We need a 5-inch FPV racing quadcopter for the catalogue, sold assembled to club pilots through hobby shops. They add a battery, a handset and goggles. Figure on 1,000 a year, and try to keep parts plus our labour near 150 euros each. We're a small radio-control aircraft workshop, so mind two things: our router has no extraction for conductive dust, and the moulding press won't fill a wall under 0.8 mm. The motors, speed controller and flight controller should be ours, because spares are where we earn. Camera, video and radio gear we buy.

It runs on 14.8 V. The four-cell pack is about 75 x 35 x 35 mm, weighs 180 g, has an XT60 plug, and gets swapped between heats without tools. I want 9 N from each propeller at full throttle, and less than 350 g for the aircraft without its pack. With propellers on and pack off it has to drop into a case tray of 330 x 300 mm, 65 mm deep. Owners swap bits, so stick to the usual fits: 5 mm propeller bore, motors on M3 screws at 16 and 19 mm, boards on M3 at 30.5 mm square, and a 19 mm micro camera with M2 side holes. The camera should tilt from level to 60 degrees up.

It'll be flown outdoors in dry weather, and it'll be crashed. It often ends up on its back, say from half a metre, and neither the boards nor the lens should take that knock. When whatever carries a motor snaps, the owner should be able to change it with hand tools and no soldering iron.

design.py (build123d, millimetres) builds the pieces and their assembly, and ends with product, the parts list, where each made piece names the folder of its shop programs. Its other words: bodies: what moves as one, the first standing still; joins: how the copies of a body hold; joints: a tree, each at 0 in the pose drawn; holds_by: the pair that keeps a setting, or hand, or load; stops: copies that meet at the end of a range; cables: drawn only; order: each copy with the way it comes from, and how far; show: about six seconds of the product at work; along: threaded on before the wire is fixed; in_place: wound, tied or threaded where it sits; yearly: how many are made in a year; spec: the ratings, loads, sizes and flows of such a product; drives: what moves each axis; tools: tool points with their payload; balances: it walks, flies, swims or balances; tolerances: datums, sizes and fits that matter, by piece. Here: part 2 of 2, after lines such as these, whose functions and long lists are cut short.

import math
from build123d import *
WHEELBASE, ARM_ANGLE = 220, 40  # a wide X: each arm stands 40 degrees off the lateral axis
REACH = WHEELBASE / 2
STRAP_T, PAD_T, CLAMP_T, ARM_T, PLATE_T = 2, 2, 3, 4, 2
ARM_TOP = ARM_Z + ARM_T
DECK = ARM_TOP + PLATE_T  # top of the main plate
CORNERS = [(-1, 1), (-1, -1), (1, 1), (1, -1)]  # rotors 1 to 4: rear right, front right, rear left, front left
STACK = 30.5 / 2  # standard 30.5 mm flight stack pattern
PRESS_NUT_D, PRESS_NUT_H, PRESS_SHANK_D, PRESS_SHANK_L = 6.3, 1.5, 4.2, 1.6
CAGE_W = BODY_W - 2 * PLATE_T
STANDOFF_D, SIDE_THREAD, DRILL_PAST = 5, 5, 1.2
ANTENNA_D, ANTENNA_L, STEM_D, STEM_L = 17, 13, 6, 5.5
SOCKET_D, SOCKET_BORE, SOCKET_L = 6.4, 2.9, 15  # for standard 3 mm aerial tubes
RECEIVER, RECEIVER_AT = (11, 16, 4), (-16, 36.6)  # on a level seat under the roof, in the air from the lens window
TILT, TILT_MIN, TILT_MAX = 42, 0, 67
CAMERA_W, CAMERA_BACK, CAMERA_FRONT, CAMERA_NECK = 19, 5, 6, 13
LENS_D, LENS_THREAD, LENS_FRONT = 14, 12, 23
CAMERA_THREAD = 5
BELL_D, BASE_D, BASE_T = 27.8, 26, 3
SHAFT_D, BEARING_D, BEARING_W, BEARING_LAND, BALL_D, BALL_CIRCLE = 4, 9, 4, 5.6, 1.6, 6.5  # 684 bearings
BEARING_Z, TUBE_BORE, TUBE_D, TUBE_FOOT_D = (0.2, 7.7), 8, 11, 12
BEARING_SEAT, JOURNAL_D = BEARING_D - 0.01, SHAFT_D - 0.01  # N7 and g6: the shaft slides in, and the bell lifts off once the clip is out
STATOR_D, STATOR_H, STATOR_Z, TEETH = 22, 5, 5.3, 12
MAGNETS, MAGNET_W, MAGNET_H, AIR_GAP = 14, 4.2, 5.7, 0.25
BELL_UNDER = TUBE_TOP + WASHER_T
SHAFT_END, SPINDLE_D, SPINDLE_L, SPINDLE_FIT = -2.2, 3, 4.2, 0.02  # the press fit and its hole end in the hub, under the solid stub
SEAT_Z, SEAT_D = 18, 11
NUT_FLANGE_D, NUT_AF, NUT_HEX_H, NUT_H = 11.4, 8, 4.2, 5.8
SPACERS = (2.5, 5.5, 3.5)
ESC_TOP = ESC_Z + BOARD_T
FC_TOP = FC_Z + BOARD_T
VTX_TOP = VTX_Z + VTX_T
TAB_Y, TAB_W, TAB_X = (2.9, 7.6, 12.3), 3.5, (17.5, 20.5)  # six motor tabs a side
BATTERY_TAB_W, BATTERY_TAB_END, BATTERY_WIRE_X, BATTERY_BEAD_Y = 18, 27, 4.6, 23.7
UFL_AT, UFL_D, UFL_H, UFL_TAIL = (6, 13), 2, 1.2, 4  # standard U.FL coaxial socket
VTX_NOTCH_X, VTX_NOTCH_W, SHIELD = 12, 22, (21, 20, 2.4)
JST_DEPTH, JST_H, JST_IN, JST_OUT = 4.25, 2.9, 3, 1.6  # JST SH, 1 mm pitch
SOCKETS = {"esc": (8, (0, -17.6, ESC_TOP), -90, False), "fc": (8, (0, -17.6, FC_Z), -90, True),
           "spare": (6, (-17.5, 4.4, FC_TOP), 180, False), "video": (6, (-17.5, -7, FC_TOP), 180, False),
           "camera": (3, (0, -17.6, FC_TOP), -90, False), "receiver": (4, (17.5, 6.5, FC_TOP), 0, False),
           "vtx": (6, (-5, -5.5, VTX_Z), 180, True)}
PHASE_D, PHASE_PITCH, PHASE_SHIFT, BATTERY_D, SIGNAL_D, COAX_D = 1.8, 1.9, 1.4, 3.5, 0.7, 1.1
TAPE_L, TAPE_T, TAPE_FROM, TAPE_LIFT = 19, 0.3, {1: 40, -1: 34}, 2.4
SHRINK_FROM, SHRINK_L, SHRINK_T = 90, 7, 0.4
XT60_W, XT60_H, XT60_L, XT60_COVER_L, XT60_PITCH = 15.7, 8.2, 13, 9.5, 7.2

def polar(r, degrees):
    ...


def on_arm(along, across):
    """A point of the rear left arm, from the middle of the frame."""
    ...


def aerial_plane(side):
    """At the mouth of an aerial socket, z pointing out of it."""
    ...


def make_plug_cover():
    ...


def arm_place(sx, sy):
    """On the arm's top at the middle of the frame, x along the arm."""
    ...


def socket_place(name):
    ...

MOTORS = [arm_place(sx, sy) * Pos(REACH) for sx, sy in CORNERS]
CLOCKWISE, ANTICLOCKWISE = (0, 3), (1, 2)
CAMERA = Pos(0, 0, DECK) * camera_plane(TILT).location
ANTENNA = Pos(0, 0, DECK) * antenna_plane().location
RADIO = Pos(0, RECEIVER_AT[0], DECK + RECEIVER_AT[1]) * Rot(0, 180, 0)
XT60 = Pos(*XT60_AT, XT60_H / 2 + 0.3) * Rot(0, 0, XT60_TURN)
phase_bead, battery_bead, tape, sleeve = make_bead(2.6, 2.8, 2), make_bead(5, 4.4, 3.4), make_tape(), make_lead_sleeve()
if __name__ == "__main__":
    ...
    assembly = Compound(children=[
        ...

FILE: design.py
        XT60 * make_plug_cover(),  # Plug cover-1
        *[arm_place(sx, sy) * Pos(TAPE_FROM[sy]) * tape for sx, sy in CORNERS],  # Tape
        *[arm_place(sx, sy) * Pos(SHRINK_FROM) * sleeve for sx, sy in CORNERS],  # Lead sleeve
    ])


# ======== The product
def copies(name, *numbers):
    return [f"{name}-{n}" for n in numbers]


def four(name):
    return copies(name, 1, 2, 3, 4)


def thread(male, d, pitch, start, end):
    return {"male": male, "d": d, "pitch": pitch, "from": list(start), "to": list(end)}


def spot(place, x, y, z):
    return list((place * Pos(x, y, z)).position)


def way(place, x, y, z):
    return list((place * Pos(x, y, z)).position - place.position)


def rotor_copies(k):
    """Bell, propeller and nut of rotor k (from 0)."""
    hand, colour, n = ("CW", "Black", CLOCKWISE.index(k) + 1) if k in CLOCKWISE else ("CCW", "Silver", ANTICLOCKWISE.index(k) + 1)
    return f"Bell {hand}-{n}", f"Propeller {hand}-{n}", f"{colour} nut-{n}"


def magnets(k):
    return copies("Magnet", *range(k * MAGNETS + 1, (k + 1) * MAGNETS + 1))


def pair(name, k):
    return copies(name, 2 * k + 1, 2 * k + 2)


def motor_joins(k):
    bell, n = rotor_copies(k)[0], k + 1
    return [[f"Stator core-{n}", f"Motor base-{n}", "glue"], [f"Shaft-{n}", bell, "press"], [f"Rotor ring-{n}", bell, "press"],
            [f"Magnet lip-{n}", f"Rotor ring-{n}", "glue"], [f"Balancing putty-{n}", bell, "glue"], [f"Tape-{n}", f"Arm-{n}", "glue"],
            *[[outer, f"Motor base-{n}", "press"] for outer in pair("Bearing outer ring", k)],
            *[[magnet, f"Rotor ring-{n}", "glue"] for magnet in magnets(k)]]


def motor_steps(k):
    bell, n = rotor_copies(k)[0], k + 1
    outer, inner, washers = pair("Bearing outer ring", k), pair("Bearing inner ring", k), pair("Shaft washer", k)
    return [{"group": f"magnets {n}", "steps": [{"put": [f"Magnet lip-{n}"]}, above([f"Rotor ring-{n}"], 5), above(magnets(k), 10)]},
            {"group": f"bell {n}", "steps": [{"put": [bell]}, below([f"Shaft-{n}"], 12), below([f"@magnets {n}"], 25),
                                             {"put": [f"Balancing putty-{n}"], "in_place": "poured"}, below([washers[1]], 20)]},
            {"group": f"motor {n}", "steps": [{"put": [f"Motor base-{n}"]}, below([outer[0], inner[0]], 8), above([outer[1], inner[1]], 8),
                                              above([f"Stator core-{n}", f"Winding-{n}"], 12), above([f"@bell {n}"], 20), below([washers[0]], 5),
                                              {"put": [f"Shaft clip-{n}"], "from": way(MOTORS[k], -1, 0, 0), "travel": 20}]},
            above([f"@motor {n}"], 10), below(copies("Motor screw", *range(4 * k + 1, 4 * k + 5)), 10)]


def above(names, travel):
    return {"put": names, "from": [0, 0, 1], "travel": travel}


def below(names, travel):
    return {"put": names, "from": [0, 0, -1], "travel": travel}


def sideways(names, side, travel):
    return {"put": names, "from": [side, 0, 0], "travel": travel}


def plugged(name, socket):
    return {"put": [name], "from": way(socket_place(socket), 1, 0, 0), "travel": JST_IN + 1}


def cable(d, colour, stations):
    return {"d": d, "finish": f"{colour} rubber", "through": [["frame", list(at), list(heading)] if len(body) == 0 else [body[0], list(at), list(heading)] for at, heading, *body in stations]}


def phase_wire(sx, sy, k):
    """Wire k of a motor: out of the base, along the arm, round the corner post and onto its tab from inside."""
    def arm_point(along, across, z):
        x, y = on_arm(along, across)
        return sx * x, sy * y, ARM_TOP + z
    inward, across, low, high = (-sx * polar(1, ARM_ANGLE)[0], -sy * polar(1, ARM_ANGLE)[1]), (k - 1) * PHASE_PITCH, PHASE_D / 2, ESC_TOP + 2.7
    x, y, turn, tab = STACK + 0.3, STACK + 0.8, 5.5 + k * PHASE_PITCH, TAB_Y[2 - k]
    return cable(PHASE_D, "black", [
        (arm_point(REACH - 8.6, across, 4.6), (*inward, -1.2)), (arm_point(REACH - 9.4, across, 3.6), (*inward, -1.2)),
        (arm_point(SHRINK_FROM + SHRINK_L - 1, across, low + SHRINK_T), (*inward, 0)), (arm_point(SHRINK_FROM, across, low + SHRINK_T), (*inward, 0)),
        (arm_point(TAPE_FROM[1] + TAPE_L + 10, across + PHASE_SHIFT, low + 0.05), (*inward, 0)),
        (arm_point(TAPE_FROM[sy] + TAPE_L / 2, across + PHASE_SHIFT, low + 0.05), (*inward, 0)),
        (arm_point(TAPE_FROM[sy], across + PHASE_SHIFT, low + TAPE_LIFT - 0.1), (*inward, 0.42)),
        ((sx * x, sy * (y + turn), ESC_TOP + 1.2 - 0.9 * k), (-sx, 0, 0.35)),
        ((sx * (x - turn), sy * y, high), (0, -sy, 0)),
        ((sx * x, sy * min(tab, y - turn), high - 0.4), (sx, 0, -0.15)),
        ((sx * (TAB_X[1] - 1.8), sy * (tab - 0.9 * (k == 0)), ESC_TOP + 1.7), (sx, sy * 0.57 * (k == 0), -0.22))])


def battery_wire(side, colour):
    """From its tab down through the tail window, under the skid and into the plug. The two bends relieve the tab of a pull."""
    x, plug_y = side * BATTERY_WIRE_X, -side * XT60_PITCH / 2
    return cable(BATTERY_D, colour, [((x, BATTERY_BEAD_Y, ESC_TOP + 1.9), (0, 1, 0)), ((x, 28.5, ESC_TOP + 1.9), (0, 1, 0)), ((x - 0.8, 40, DECK - 1), (-0.2, 1, -3.2)),
                                     ((x - 5.4, 51.5, 3), (-0.55, 1, 0)), ((x - 15.4, 68, 3), (-0.5, 1, 0.08)),
                                     (spot(XT60, 0, plug_y, 0), way(XT60, 1, 0, 0)), (spot(XT60, XT60_COVER_L, plug_y, 0), way(XT60, 1, 0, 0))])


def over_deck(stations, side=1):
    """Stations (x, y, height over the main plate, heading), on the left or mirrored to the right."""
    return [((side * x, y, DECK + z), (side * heading[0], *heading[1:])) for x, y, z, heading in stations]


def aerial(side):
    """Stowed, with its tip at the socket's mouth and a turn of slack under the roof. For flight it is drawn out 31 mm, into a tube."""
    mouth = Pos(0, 0, DECK) * aerial_plane(side).location
    turn = [(1.2, 3, 33.6, (0, 1, -0.15)), (6.2, 8, 32.6, (1, 0, -0.1)), (11.2, 3, 31.8, (0, -1, -0.1)), (6.2, -2, 31, (-1, 0, -0.1)), (1.2, 3, 30.4, (0, 1, -0.1))]
    return cable(COAX_D, "#8a8d90", [*over_deck([(1.2, RECEIVER_AT[0] + RECEIVER[1] / 2, RECEIVER_AT[1] - RECEIVER[2] / 2, (0, 1, 0)), *turn, (2.4, 33, 24.6, (0.1, 1, -0.25))], side),
                                     *[(spot(mouth, 0, 0, -depth), way(mouth, 0, 0, 1)) for depth in (SOCKET_L + 2, 0)]])


def video_lead():
    """With a turn of slack over the capacitor, so that the cage can be lifted and laid aside while it is plugged in."""
    turn = [(4.6, 44.8, 13.2, (1, -0.15, 0)), (9.5, 39, 14, (0, -1, 0.4)), (9.5, 27, 21.5, (0, -1, 0.7)), (0.5, 18.5, 25.5, (-1, 0, 0)), (-8.5, 26.5, 23.5, (0, 1, -0.3)),
            (-1, 34, 21, (1, 0, 0)), (UFL_AT[0], 27, 21.2, (0, -1, 0.05))]
    return cable(COAX_D, "black", [(spot(ANTENNA, 0, 0, ANTENNA_L + STEM_L), way(ANTENNA, 0, 0, 1)), *over_deck(turn),
                                   ((UFL_AT[0], UFL_AT[1] + UFL_TAIL, VTX_TOP + UFL_H + 0.2), (0, -1, 0))])


def pin(socket, across, sign):
    """Where a wire leaves (sign 1) or enters (-1) the plug in that socket."""
    place = socket_place(socket)
    return spot(place, JST_OUT, -across if SOCKETS[socket][3] else across, JST_H / 2), way(place, sign, 0, 0)


def harnesses():
    leads = []
    for k, colour in enumerate(["red", "black", "white", "white", "white", "white", "yellow", "blue"]):
        start, end = pin("esc", k - 3.5, 1), pin("fc", k - 3.5, -1)
        bend = (end[0][2] - start[0][2]) / 2
        leads.append(cable(SIGNAL_D, colour, [start, ((start[0][0], start[0][1] - bend, start[0][2] + bend), (0, 0, 1)), end]))
    for k, colour in enumerate(["black", "red", "green", "#7f9fe0"]):
        start, end = pin("video", k - 1.5, 1), pin("vtx", k - 1.5, -1)
        (x, y, z), bend = start[0], 3 * SIGNAL_D + 0.1
        leads.append(cable(SIGNAL_D, colour, [start, ((x - bend, y, z + bend), (0, 0, 1)), ((x, y, z + 2 * bend), (1, 0.1, 0)), end]))
    for k, colour in enumerate(["red", "black", "yellow"]):
        loop = [((k - 1, y, z), heading) for y, z, heading in [(-23.2, FC_TOP - 2.5, (0, 0, -1)), (-23.2, DECK + 6, (0, 0, -1)), (-25.7, DECK + 3.5, (0, -1, 0)),
                                                               (-28.2, DECK + 6, (0, 0, 1)), (-28.2, DECK + 10, (0, 0, 1))]]  # slack for the tilt, and to lift the cage
        leads.append(cable(SIGNAL_D, colour, [pin("camera", k - 1, 1), *loop, (spot(CAMERA, k - 1, 3, -CAMERA_BACK), way(CAMERA, 0, 0, 1), "camera")]))
    for k, colour in enumerate(["red", "black", "white", "yellow"]):
        start, pad = pin("receiver", k - 1.5, 1), RECEIVER_AT[0] + 4 + k
        (x, y, z), bend = start[0], 3 * SIGNAL_D + 0.1
        leads.append(cable(SIGNAL_D, colour, [start, ((x + bend, y, z + bend), (0, 0, 1)), ((VTX_NOTCH_X + 3, y - 2, DECK + 25), (-1, -1, 0.6)),
                                              ((VTX_NOTCH_X - 1.5 - 0.6 * k, pad + 4.5, DECK + 29 + 0.6 * k), (-0.1, -1, 0.7)), (spot(RADIO, -RECEIVER[0] / 2, pad - RECEIVER_AT[0], RECEIVER[2] / 2), (-1, 0, 0))]))
    return leads


CARBON, BLUE, RED, PURPLE = "#252628 plastic", "#1b8fd0 anodised aluminium", "#d5281e plastic", "#a458d6 plastic"
STRAP, PLUG = "hook-and-loop battery strap 20 x 200 with buckle", "XT60H male plug 60 A with cover"
CAMERA_UNIT, VTX_UNIT = "micro FPV camera 19 mm, 5 V 0.5 W, with M12 lens", "5.8 GHz video transmitter 600 mW, 30.5 mm, 7 to 24 V 3 W"
STATOR_UNIT = "wound stator 2205 of a brushless motor, 12 slots, 2300 rpm/V, 14.8 V 30 A"
ROTORS = [f"rotor {k + 1}" for k in range(4)]
SPIN = {rotor: -1 if k in CLOCKWISE else 1 for k, rotor in enumerate(ROTORS)}
MOTOR_RPM, MOTOR_RATED, MOTOR_PEAK = 25000, 0.10, 0.125  # 4.15 mN m an ampere, at 24 and 30 A

product = {
    "name": "TCMMRC UR23 5-inch FPV racing quadcopter",
    "yearly": 1000,
    "pieces": {
        # An outside shop cuts the carbon-epoxy plates and arms, with the weave along each arm, and rounds their edges
        "Main plate": {"folder": "main_plate", "material": "carbon fibre", "finish": CARBON},
        "Clamp plate": {"folder": "clamp_plate", "material": "carbon fibre", "finish": CARBON},
        "Arm": {"folder": "arm", "material": "carbon fibre", "finish": CARBON},
        "Side plate": {"folder": "side_plate", "material": "carbon fibre", "finish": CARBON},
        "Standoff": {"folder": "standoff", "material": "aluminium 6061-T6", "finish": "black anodised aluminium", "threads": [thread(False, 3, 0.5, (0, 0, 0), (0, 0, SIDE_THREAD)), thread(False, 3, 0.5, (0, 0, CAGE_W), (0, 0, CAGE_W - SIDE_THREAD))]},
        "Cage block": {"folder": "cage_block", "material": "aluminium 6061-T6", "finish": "#8c1a18 anodised aluminium"},
        "Canopy": {"folder": "canopy", "material": "PETG", "finish": RED},
        "Skid": {"folder": "skid", "material": "PETG", "finish": RED},
        "Battery pad": {"folder": "battery_pad", "material": "rubber", "finish": "black rubber"},
        "Motor base": {"folder": "motor_base", "material": "aluminium 7075-T6", "finish": BLUE},
        "Bell CW": {"folder": "bell_cw", "material": "aluminium 7075-T6", "finish": BLUE},
        "Bell CCW": {"folder": "bell_ccw", "material": "aluminium 7075-T6", "finish": BLUE},
        "Rotor ring": {"folder": "rotor_ring", "material": "mild steel S235", "finish": "#5c5f63 nickel"},
        "Magnet lip": {"folder": "magnet_lip", "material": "aluminium 6061-T6", "finish": BLUE},
        "Shaft": {"folder": "shaft", "material": "stainless steel 420", "finish": "stainless steel"},
        "Propeller CW": {"folder": "propeller_cw", "material": "PC", "finish": PURPLE},
        "Propeller CCW": {"folder": "propeller_ccw", "material": "PC", "finish": PURPLE},
        "Speed controller": {"folder": "speed_controller", "material": "FR4", "finish": "black plastic"},
        "Flight controller": {"folder": "flight_controller", "material": "FR4", "finish": "black plastic"},
        "Stator core": {"bought": STATOR_UNIT, "material": "electrical steel M270-35A", "finish": "#24403a paint", "grams": 5.5},
        "Winding": {"bought": STATOR_UNIT, "material": "copper", "finish": "copper", "grams": 5.5},
        "Magnet": {"bought": "arc magnet N52, 26 x 22.5, 4.2 wide, 5.7 high", "material": "neodymium", "finish": "nickel", "grams": 0.31},
        "Balancing putty": {"bought": "epoxy resin putty for balancing", "material": "resin", "finish": "#2a62c8 plastic", "grams": 0.01},
        "Bearing outer ring": {"bought": "BEARING 684"},
        "Bearing inner ring": {"bought": "BEARING 684"},
        "Shaft washer": {"bought": "brass shim washer 4 x 5.6 x 0.5", "material": "brass C260", "finish": "brass", "grams": 0.05},
        "Shaft clip": {"bought": "DIN6799 3.2"},
        # The black nuts and the clockwise bells have a left-hand thread, so that the propellers tighten them; "threads" has no hand
        "Black nut": {"bought": "flanged nylon-insert lock nut M5, left-hand", "material": "steel", "finish": "blackened steel", "grams": 1.4, "threads": [thread(False, 5, 0.8, (0, 0, 0), (0, 0, NUT_H))]},
        "Silver nut": {"bought": "flanged nylon-insert lock nut M5", "material": "steel", "finish": "nickel", "grams": 1.4, "threads": [thread(False, 5, 0.8, (0, 0, 0), (0, 0, NUT_H))]},
        "Press nut": {"bought": "knurled press nut M3 for carbon plate", "material": "steel", "finish": "nickel", "grams": 0.35, "threads": [thread(False, 3, 0.5, (0, 0, PRESS_NUT_H), (0, 0, -PRESS_SHANK_L))]},
        # Screws that end in metal go in with medium thread locker; the stack nuts lock themselves, and only just squeeze the grommets
        "Stack screw": {"bought": "ISO10642 M3x35", "finish": "blackened steel"},
        "Arm screw": {"bought": "ISO10642 M3x10", "finish": "blackened steel"},
        "Cage screw": {"bought": "ISO7380 M3x10", "finish": "blackened steel"},
        "Side screw": {"bought": "ISO7380 M3x6", "finish": "blackened steel"},
        "Motor screw": {"bought": "button head screw M3 x 7 with locking patch", "material": "steel", "finish": "blackened steel", "grams": 0.55,
                        "threads": [thread(True, 3, 0.5, (0, 0, 0), (0, 0, -ARM_T - BASE_T))]},  # ends flush with the base, 1 under the winding
        "Camera screw": {"bought": "ISO7045 M2x10", "finish": "nickel"},
        "Stack nut": {"bought": "ISO10511 M3", "finish": "blackened steel"},
        **{f"{name} spacer": {"bought": f"nylon spacer 3.2 x 6 x {length}", "material": "PA6", "finish": "black plastic"} for name, length in zip(("Lower", "Middle", "Upper"), SPACERS)},
        "Grommet": {"bought": "silicone soft-mount grommet M3 for a 4 mm hole", "material": "silicone", "finish": "black rubber", "grams": 0.1},
        "Camera spacer": {"bought": "nylon spacer 2.2 x 5 x 4", "material": "PA6", "finish": "black plastic"},
        "Camera": {"bought": CAMERA_UNIT, "material": "ABS", "finish": "#4a2468 plastic", "grams": 3.5,
                   "threads": [thread(False, 2, 0.4, (s * CAMERA_W / 2, 0, 0), (s * (CAMERA_W / 2 - CAMERA_THREAD), 0, 0)) for s in (-1, 1)]
                   + [thread(False, LENS_THREAD, 0.5, (0, 0, CAMERA_NECK), (0, 0, CAMERA_FRONT))]},
        "Lens": {"bought": CAMERA_UNIT, "material": "ABS", "finish": "black plastic", "grams": 2.3, "threads": [thread(True, LENS_THREAD, 0.5, (0, 0, CAMERA_FRONT), (0, 0, CAMERA_NECK))]},
        "Lens glass": {"bought": CAMERA_UNIT, "material": "glass", "finish": "#1c2430 plastic", "grams": 0.2},
        "Video transmitter": {"bought": VTX_UNIT, "material": "FR4", "finish": "black plastic", "grams": 4.5},
        "Transmitter shield": {"bought": VTX_UNIT, "material": "nickel silver", "finish": "nickel", "grams": 2},
        "Transmitter socket": {"bought": VTX_UNIT, "material": "PA6", "finish": "#f0e8d4 plastic", "grams": 0.15},
        "Antenna": {"bought": "stubby 5.8 GHz circular antenna with 90 mm coaxial lead", "material": "ABS", "finish": "#303234 plastic", "grams": 4},
        "Antenna tie": {"bought": "nylon cable tie 2.5 x 100", "material": "PA6", "finish": "black plastic", "grams": 0.1},
        "Antenna plug": {"bought": "U.FL coaxial plug", "material": "brass C260", "finish": "brass", "grams": 0.05},
        "Receiver": {"bought": "2.4 GHz radio receiver with two 100 mm coaxial aerials, 5 V 0.3 W, sleeved", "material": "FR4", "finish": "black plastic", "grams": 1.6},
        **{f"{name} socket": {"bought": f"JST SH socket SM0{ways}B-SRSS-TB", "material": "PA6", "finish": "#f0e8d4 plastic", "grams": 0.15} for name, ways in [("Stack", 8), ("Side", 6), ("Camera", 3), ("Receiver", 4)]},
        **{f"{name} plug": {"bought": f"JST SH plug SHR-0{ways}V-S", "material": "PA6", "finish": "white plastic", "grams": 0.1} for name, ways in [("Stack", 8), ("Video", 6), ("Camera", 3), ("Receiver", 4)]},
        "Capacitor": {"bought": "low-ESR electrolytic capacitor 1000 uF 35 V, 10 x 20", "material": "aluminium", "finish": "black plastic", "grams": 2.6},
        "Capacitor bedding": {"bought": "neutral-cure silicone resin", "material": "silicone", "finish": "black rubber", "grams": 0.05},
        "Phase joint": {"bought": "solder on a motor terminal", "material": "tin", "finish": "nickel", "grams": 0.07},
        "Battery joint": {"bought": "solder on a battery terminal", "material": "tin", "finish": "nickel", "grams": 0.3},
        "Battery plug": {"bought": PLUG, "material": "PA6", "finish": "#fbd24a plastic", "grams": 3.4},
        "Plug cover": {"bought": PLUG, "material": "PA6", "finish": "#58595c plastic", "grams": 0.7},
        "Strap": {"bought": STRAP, "material": "fabric", "finish": "black fabric", "grams": 3.5},
        "Buckle": {"bought": STRAP, "material": "acetal (POM)", "finish": "black plastic", "grams": 0.8},
        "Tape": {"bought": "cloth tape 19 mm", "material": "fabric", "finish": "#2e2e2e plastic", "grams": 0.2},
        "Lead sleeve": {"bought": "heat-shrink sleeve 4 mm", "material": "rubber", "finish": "black rubber", "grams": 0.05},
    },
    "bodies": {
        "frame": ["Main plate-1"],
        **{rotor: [*rotor_copies(k), f"Shaft-{k + 1}", f"Rotor ring-{k + 1}", f"Magnet lip-{k + 1}", f"Shaft clip-{k + 1}", f"Balancing putty-{k + 1}", *magnets(k),
                   *pair("Bearing inner ring", k), *pair("Shaft washer", k)] for k, rotor in enumerate(ROTORS)},
        "camera": ["Camera-1", "Lens-1", "Lens glass-1", *pair("Camera screw", 0), *pair("Camera spacer", 0)],
    },
    "joins": [
        *[join for k in range(4) for join in motor_joins(k)],
        *[[nut, "Main plate-1", "press"] for nut in copies("Press nut", *range(1, 9))],
        ["Antenna-1", "Canopy-1", "press"], ["Antenna tie-1", "Antenna-1", "tie"],
        ["Capacitor bedding-1", "Speed controller-1", "glue"], ["Capacitor bedding-1", "Capacitor-1", "glue"],
        # The pad is self-adhesive, the receiver sits on double-sided tape, and a ring inside the lens holds its glass
        ["Battery pad-1", "Clamp plate-1", "glue"], ["Receiver-1", "Canopy-1", "glue"], ["Lens glass-1", "Lens-1", "glue"],
        *[[name, "Speed controller-1", "solder"] for name in ["Stack socket-1", "Capacitor-1", *copies("Phase joint", *range(1, 13)), *pair("Battery joint", 0)]],
        *[[name, "Flight controller-1", "solder"] for name in ["Stack socket-2", *pair("Side socket", 0), "Camera socket-1", "Receiver socket-1"]],
        # Plugs hold by their own friction catches and pull out by hand
        ["Antenna plug-1", "Video transmitter-1", "press"],
        ["Stack plug-1", "Stack socket-1", "press"], ["Stack plug-2", "Stack socket-2", "press"], ["Video plug-1", "Side socket-1", "press"],
        ["Video plug-2", "Transmitter socket-1", "press"], ["Camera plug-1", "Camera socket-1", "press"], ["Receiver plug-1", "Receiver socket-1", "press"],
    ],
    # The press fit alone keeps bell and propeller on the shaft
    "tolerances": {"Shaft": {"features": [{"at": [(SPINDLE_D + SPINDLE_FIT) / 2, 0, BELL_UNDER + SPINDLE_L / 2], "size": "h5"}]},
                   **{f"Bell {hand}": {"features": [{"at": [SPINDLE_D / 2, 0, BELL_UNDER + SPINDLE_L / 2], "size": "H6"}]} for hand in ("CW", "CCW")},
                   # The bearings' outer rings are pressed in, with retaining compound that keeps them from creeping in a warm base
                   "Motor base": {"features": [{"at": [BEARING_SEAT / 2, 0, z + BEARING_W / 2], "size": "JS6"} for z in BEARING_Z]}},
    "joints": [
        *[{"name": rotor, "type": "hinge", "on": "frame", "moves": rotor, "at": spot(motor, 0, 0, STATOR_Z), "axis": [0, 0, 1]} for rotor, motor in zip(ROTORS, MOTORS)],
        {"name": "camera tilt", "type": "hinge", "on": "frame", "moves": "camera", "at": spot(CAMERA, 0, 0, 0), "axis": [-1, 0, 0],
         "range": [TILT_MIN - TILT, TILT_MAX - TILT], "holds_by": ["Camera screw-1", "Side plate-1"]},
    ],
    "stops": [{"joint": "camera tilt", "at": tilt - TILT, "between": ["Lens-1", "Canopy-1"]} for tilt in (TILT_MIN, TILT_MAX)],
    "drives": [{"joint": rotor, "by": [f"Stator core-{k + 1}", f"Rotor ring-{k + 1}"], "rated": MOTOR_RATED, "peak": MOTOR_PEAK, "speed": MOTOR_RPM * 6} for k, rotor in enumerate(ROTORS)],
    "tools": [{"on": "Battery pad-1", "at": [0, 0, STRAP_T], "payload_kg": 0.18}],  # the flight battery, which the pilot straps on
    "balances": True,
    # Rails:
    #   VBAT 14.8 V (four cells, 16.8 V full), 60 A steady, 120 A in bursts of 2 s at most: XT60 plug, two 14 AWG wires, speed controller; 1000 uF across its tabs.
    #     There is no fuse, as on all such aircraft: two 6 W shunts report the current, and a divider the cells' voltage, to the flight controller.
    #   VBAT 1 A: eight-way harness to the flight controller, and on through the four-wire harness to the video transmitter (0.2 A).
    #   5 V 1 A: step-down on the flight controller, for camera (0.1 A), receiver (0.06 A), overlay chip and the spare socket.
    #     USB feeds this rail on the bench; a diode ahead of the step-down keeps it off VBAT.
    #   3.3 V 0.3 A: regulator on the flight controller, for processor, gyro and log memory.
    #   10 V and 3.3 V 0.1 A: regulators on the speed controller, for its gate drivers and processors.
    # Motors 1 to 4: a three-phase bridge each, 30 A, three 20 AWG wires along the arm; throttle and current share the eight-way harness.
    # Camera: three wires to the overlay chip. Antenna: coaxial lead and U.FL plug to the transmitter. Gyro: SPI on the flight controller.
    # Stop: the receiver (four wires, serial; two aerials through the canopy's sockets) brings the arming switch; disarming or loss of signal
    #   cuts all four bridges. The plug isolates.
    "cables": [battery_wire(-1, "#e03a28"), battery_wire(1, "black"), *[phase_wire(sx, sy, k) for sx, sy in CORNERS for k in range(3)], *harnesses(), video_lead(), aerial(-1), aerial(1)],
    "order": [
        {"put": ["Main plate-1"]}, above(copies("Press nut", *range(1, 9)), 5), *[below([name], 10) for name in four("Arm")], below(["Clamp plate-1"], 10),
        below(four("Arm screw"), 14), below(four("Stack screw"), 36),
        *[step for k in range(4) for step in motor_steps(k)],
        {"put": four("Lead sleeve"), "in_place": "threaded"},
        {"group": "speed controller", "steps": [{"put": ["Speed controller-1"]}, above(["Stack socket-1"], 5), above(pair("Battery joint", 0), 5), above(["Capacitor-1"], 6),
                                                {"put": ["Capacitor bedding-1"], "in_place": "poured"}]},
        above(four("Lower spacer"), 26), above(["@speed controller"], 26), above(copies("Phase joint", *range(1, 13)), 5),
        # The plug is on its lead already, and is fed down through the tail window
        above(["Battery plug-1", "Plug cover-1"], 12), above(four("Middle spacer"), 22),
        {"group": "flight controller", "steps": [{"put": ["Flight controller-1"]}, below(["Stack socket-2"], 5), above([*pair("Side socket", 0), "Camera socket-1", "Receiver socket-1"], 5),
                                                 above(four("Grommet"), 6)]},
        above(["@flight controller"], 16), plugged("Stack plug-1", "esc"), plugged("Stack plug-2", "fc"), above(four("Upper spacer"), 12),
        {"group": "transmitter", "steps": [{"put": ["Video transmitter-1", "Transmitter shield-1", "Transmitter socket-1"]}, plugged("Video plug-2", "vtx")]},
        above(["@transmitter"], 10), above(four("Stack nut"), 5), plugged("Video plug-1", "video"),
        {"group": "cage", "steps": [
            {"put": ["Canopy-1"]}, sideways(pair("Standoff", 0), -1, 30), {"put": ["Antenna-1"], "from": way(ANTENNA, 0, 0, -1), "travel": 20},
            {"put": ["Antenna tie-1"], "in_place": "tied"}, below(["Receiver-1"], 10),
            sideways(["Side plate-2"], 1, 10), sideways(pair("Cage block", 0), -1, 30), sideways(copies("Side screw", 5, 6, 7, 8), 1, 10),
            sideways(["Camera spacer-2"], -1, 30), {"put": ["Camera-1", "Lens-1", "Lens glass-1"], "from": way(CAMERA, 0, 0, -1), "travel": 35},
            sideways(["Camera screw-2"], 1, 14), sideways(["Camera spacer-1"], -1, 10), sideways(["Side plate-1"], -1, 10),
            sideways([*four("Side screw"), "Camera screw-1"], -1, 14)]},
        # The cage lies beside the open stack while its antenna and camera are plugged in
        above(["Antenna plug-1"], 10), plugged("Camera plug-1", "camera"), above(["@cage"], 45), plugged("Receiver plug-1", "receiver"),
        below(pair("Skid", 0), 5), below(four("Cage screw"), 14), below(["Battery pad-1"], 5),
        {"put": ["Strap-1"], "in_place": "threaded"}, {"put": ["Buckle-1"], "along": "Strap-1"}, {"put": four("Tape"), "in_place": "wound"},
        above([rotor_copies(k)[1] for k in range(4)], 18), above([rotor_copies(k)[2] for k in range(4)], 10),
    ],
    "show": [
        {"move": {"camera tilt": TILT_MIN + 2 - TILT}, "seconds": 0.8}, {"move": {"camera tilt": -7}, "seconds": 0.7},
        {"move": {rotor: spin * 360 for rotor, spin in SPIN.items()}, "seconds": 1.5, "steady": True},
        {"move": {rotor: spin * 2520 for rotor, spin in SPIN.items()}, "seconds": 3, "steady": True},
    ],
    "spec": {"grams": 325, "volts": 14.8,
             "loads": [{"on": rotor_copies(k)[0], "newtons": 9, "way": [0, 0, 1], "at": spot(MOTORS[k], 0, 0, SEAT_Z)} for k in range(4)]},
}
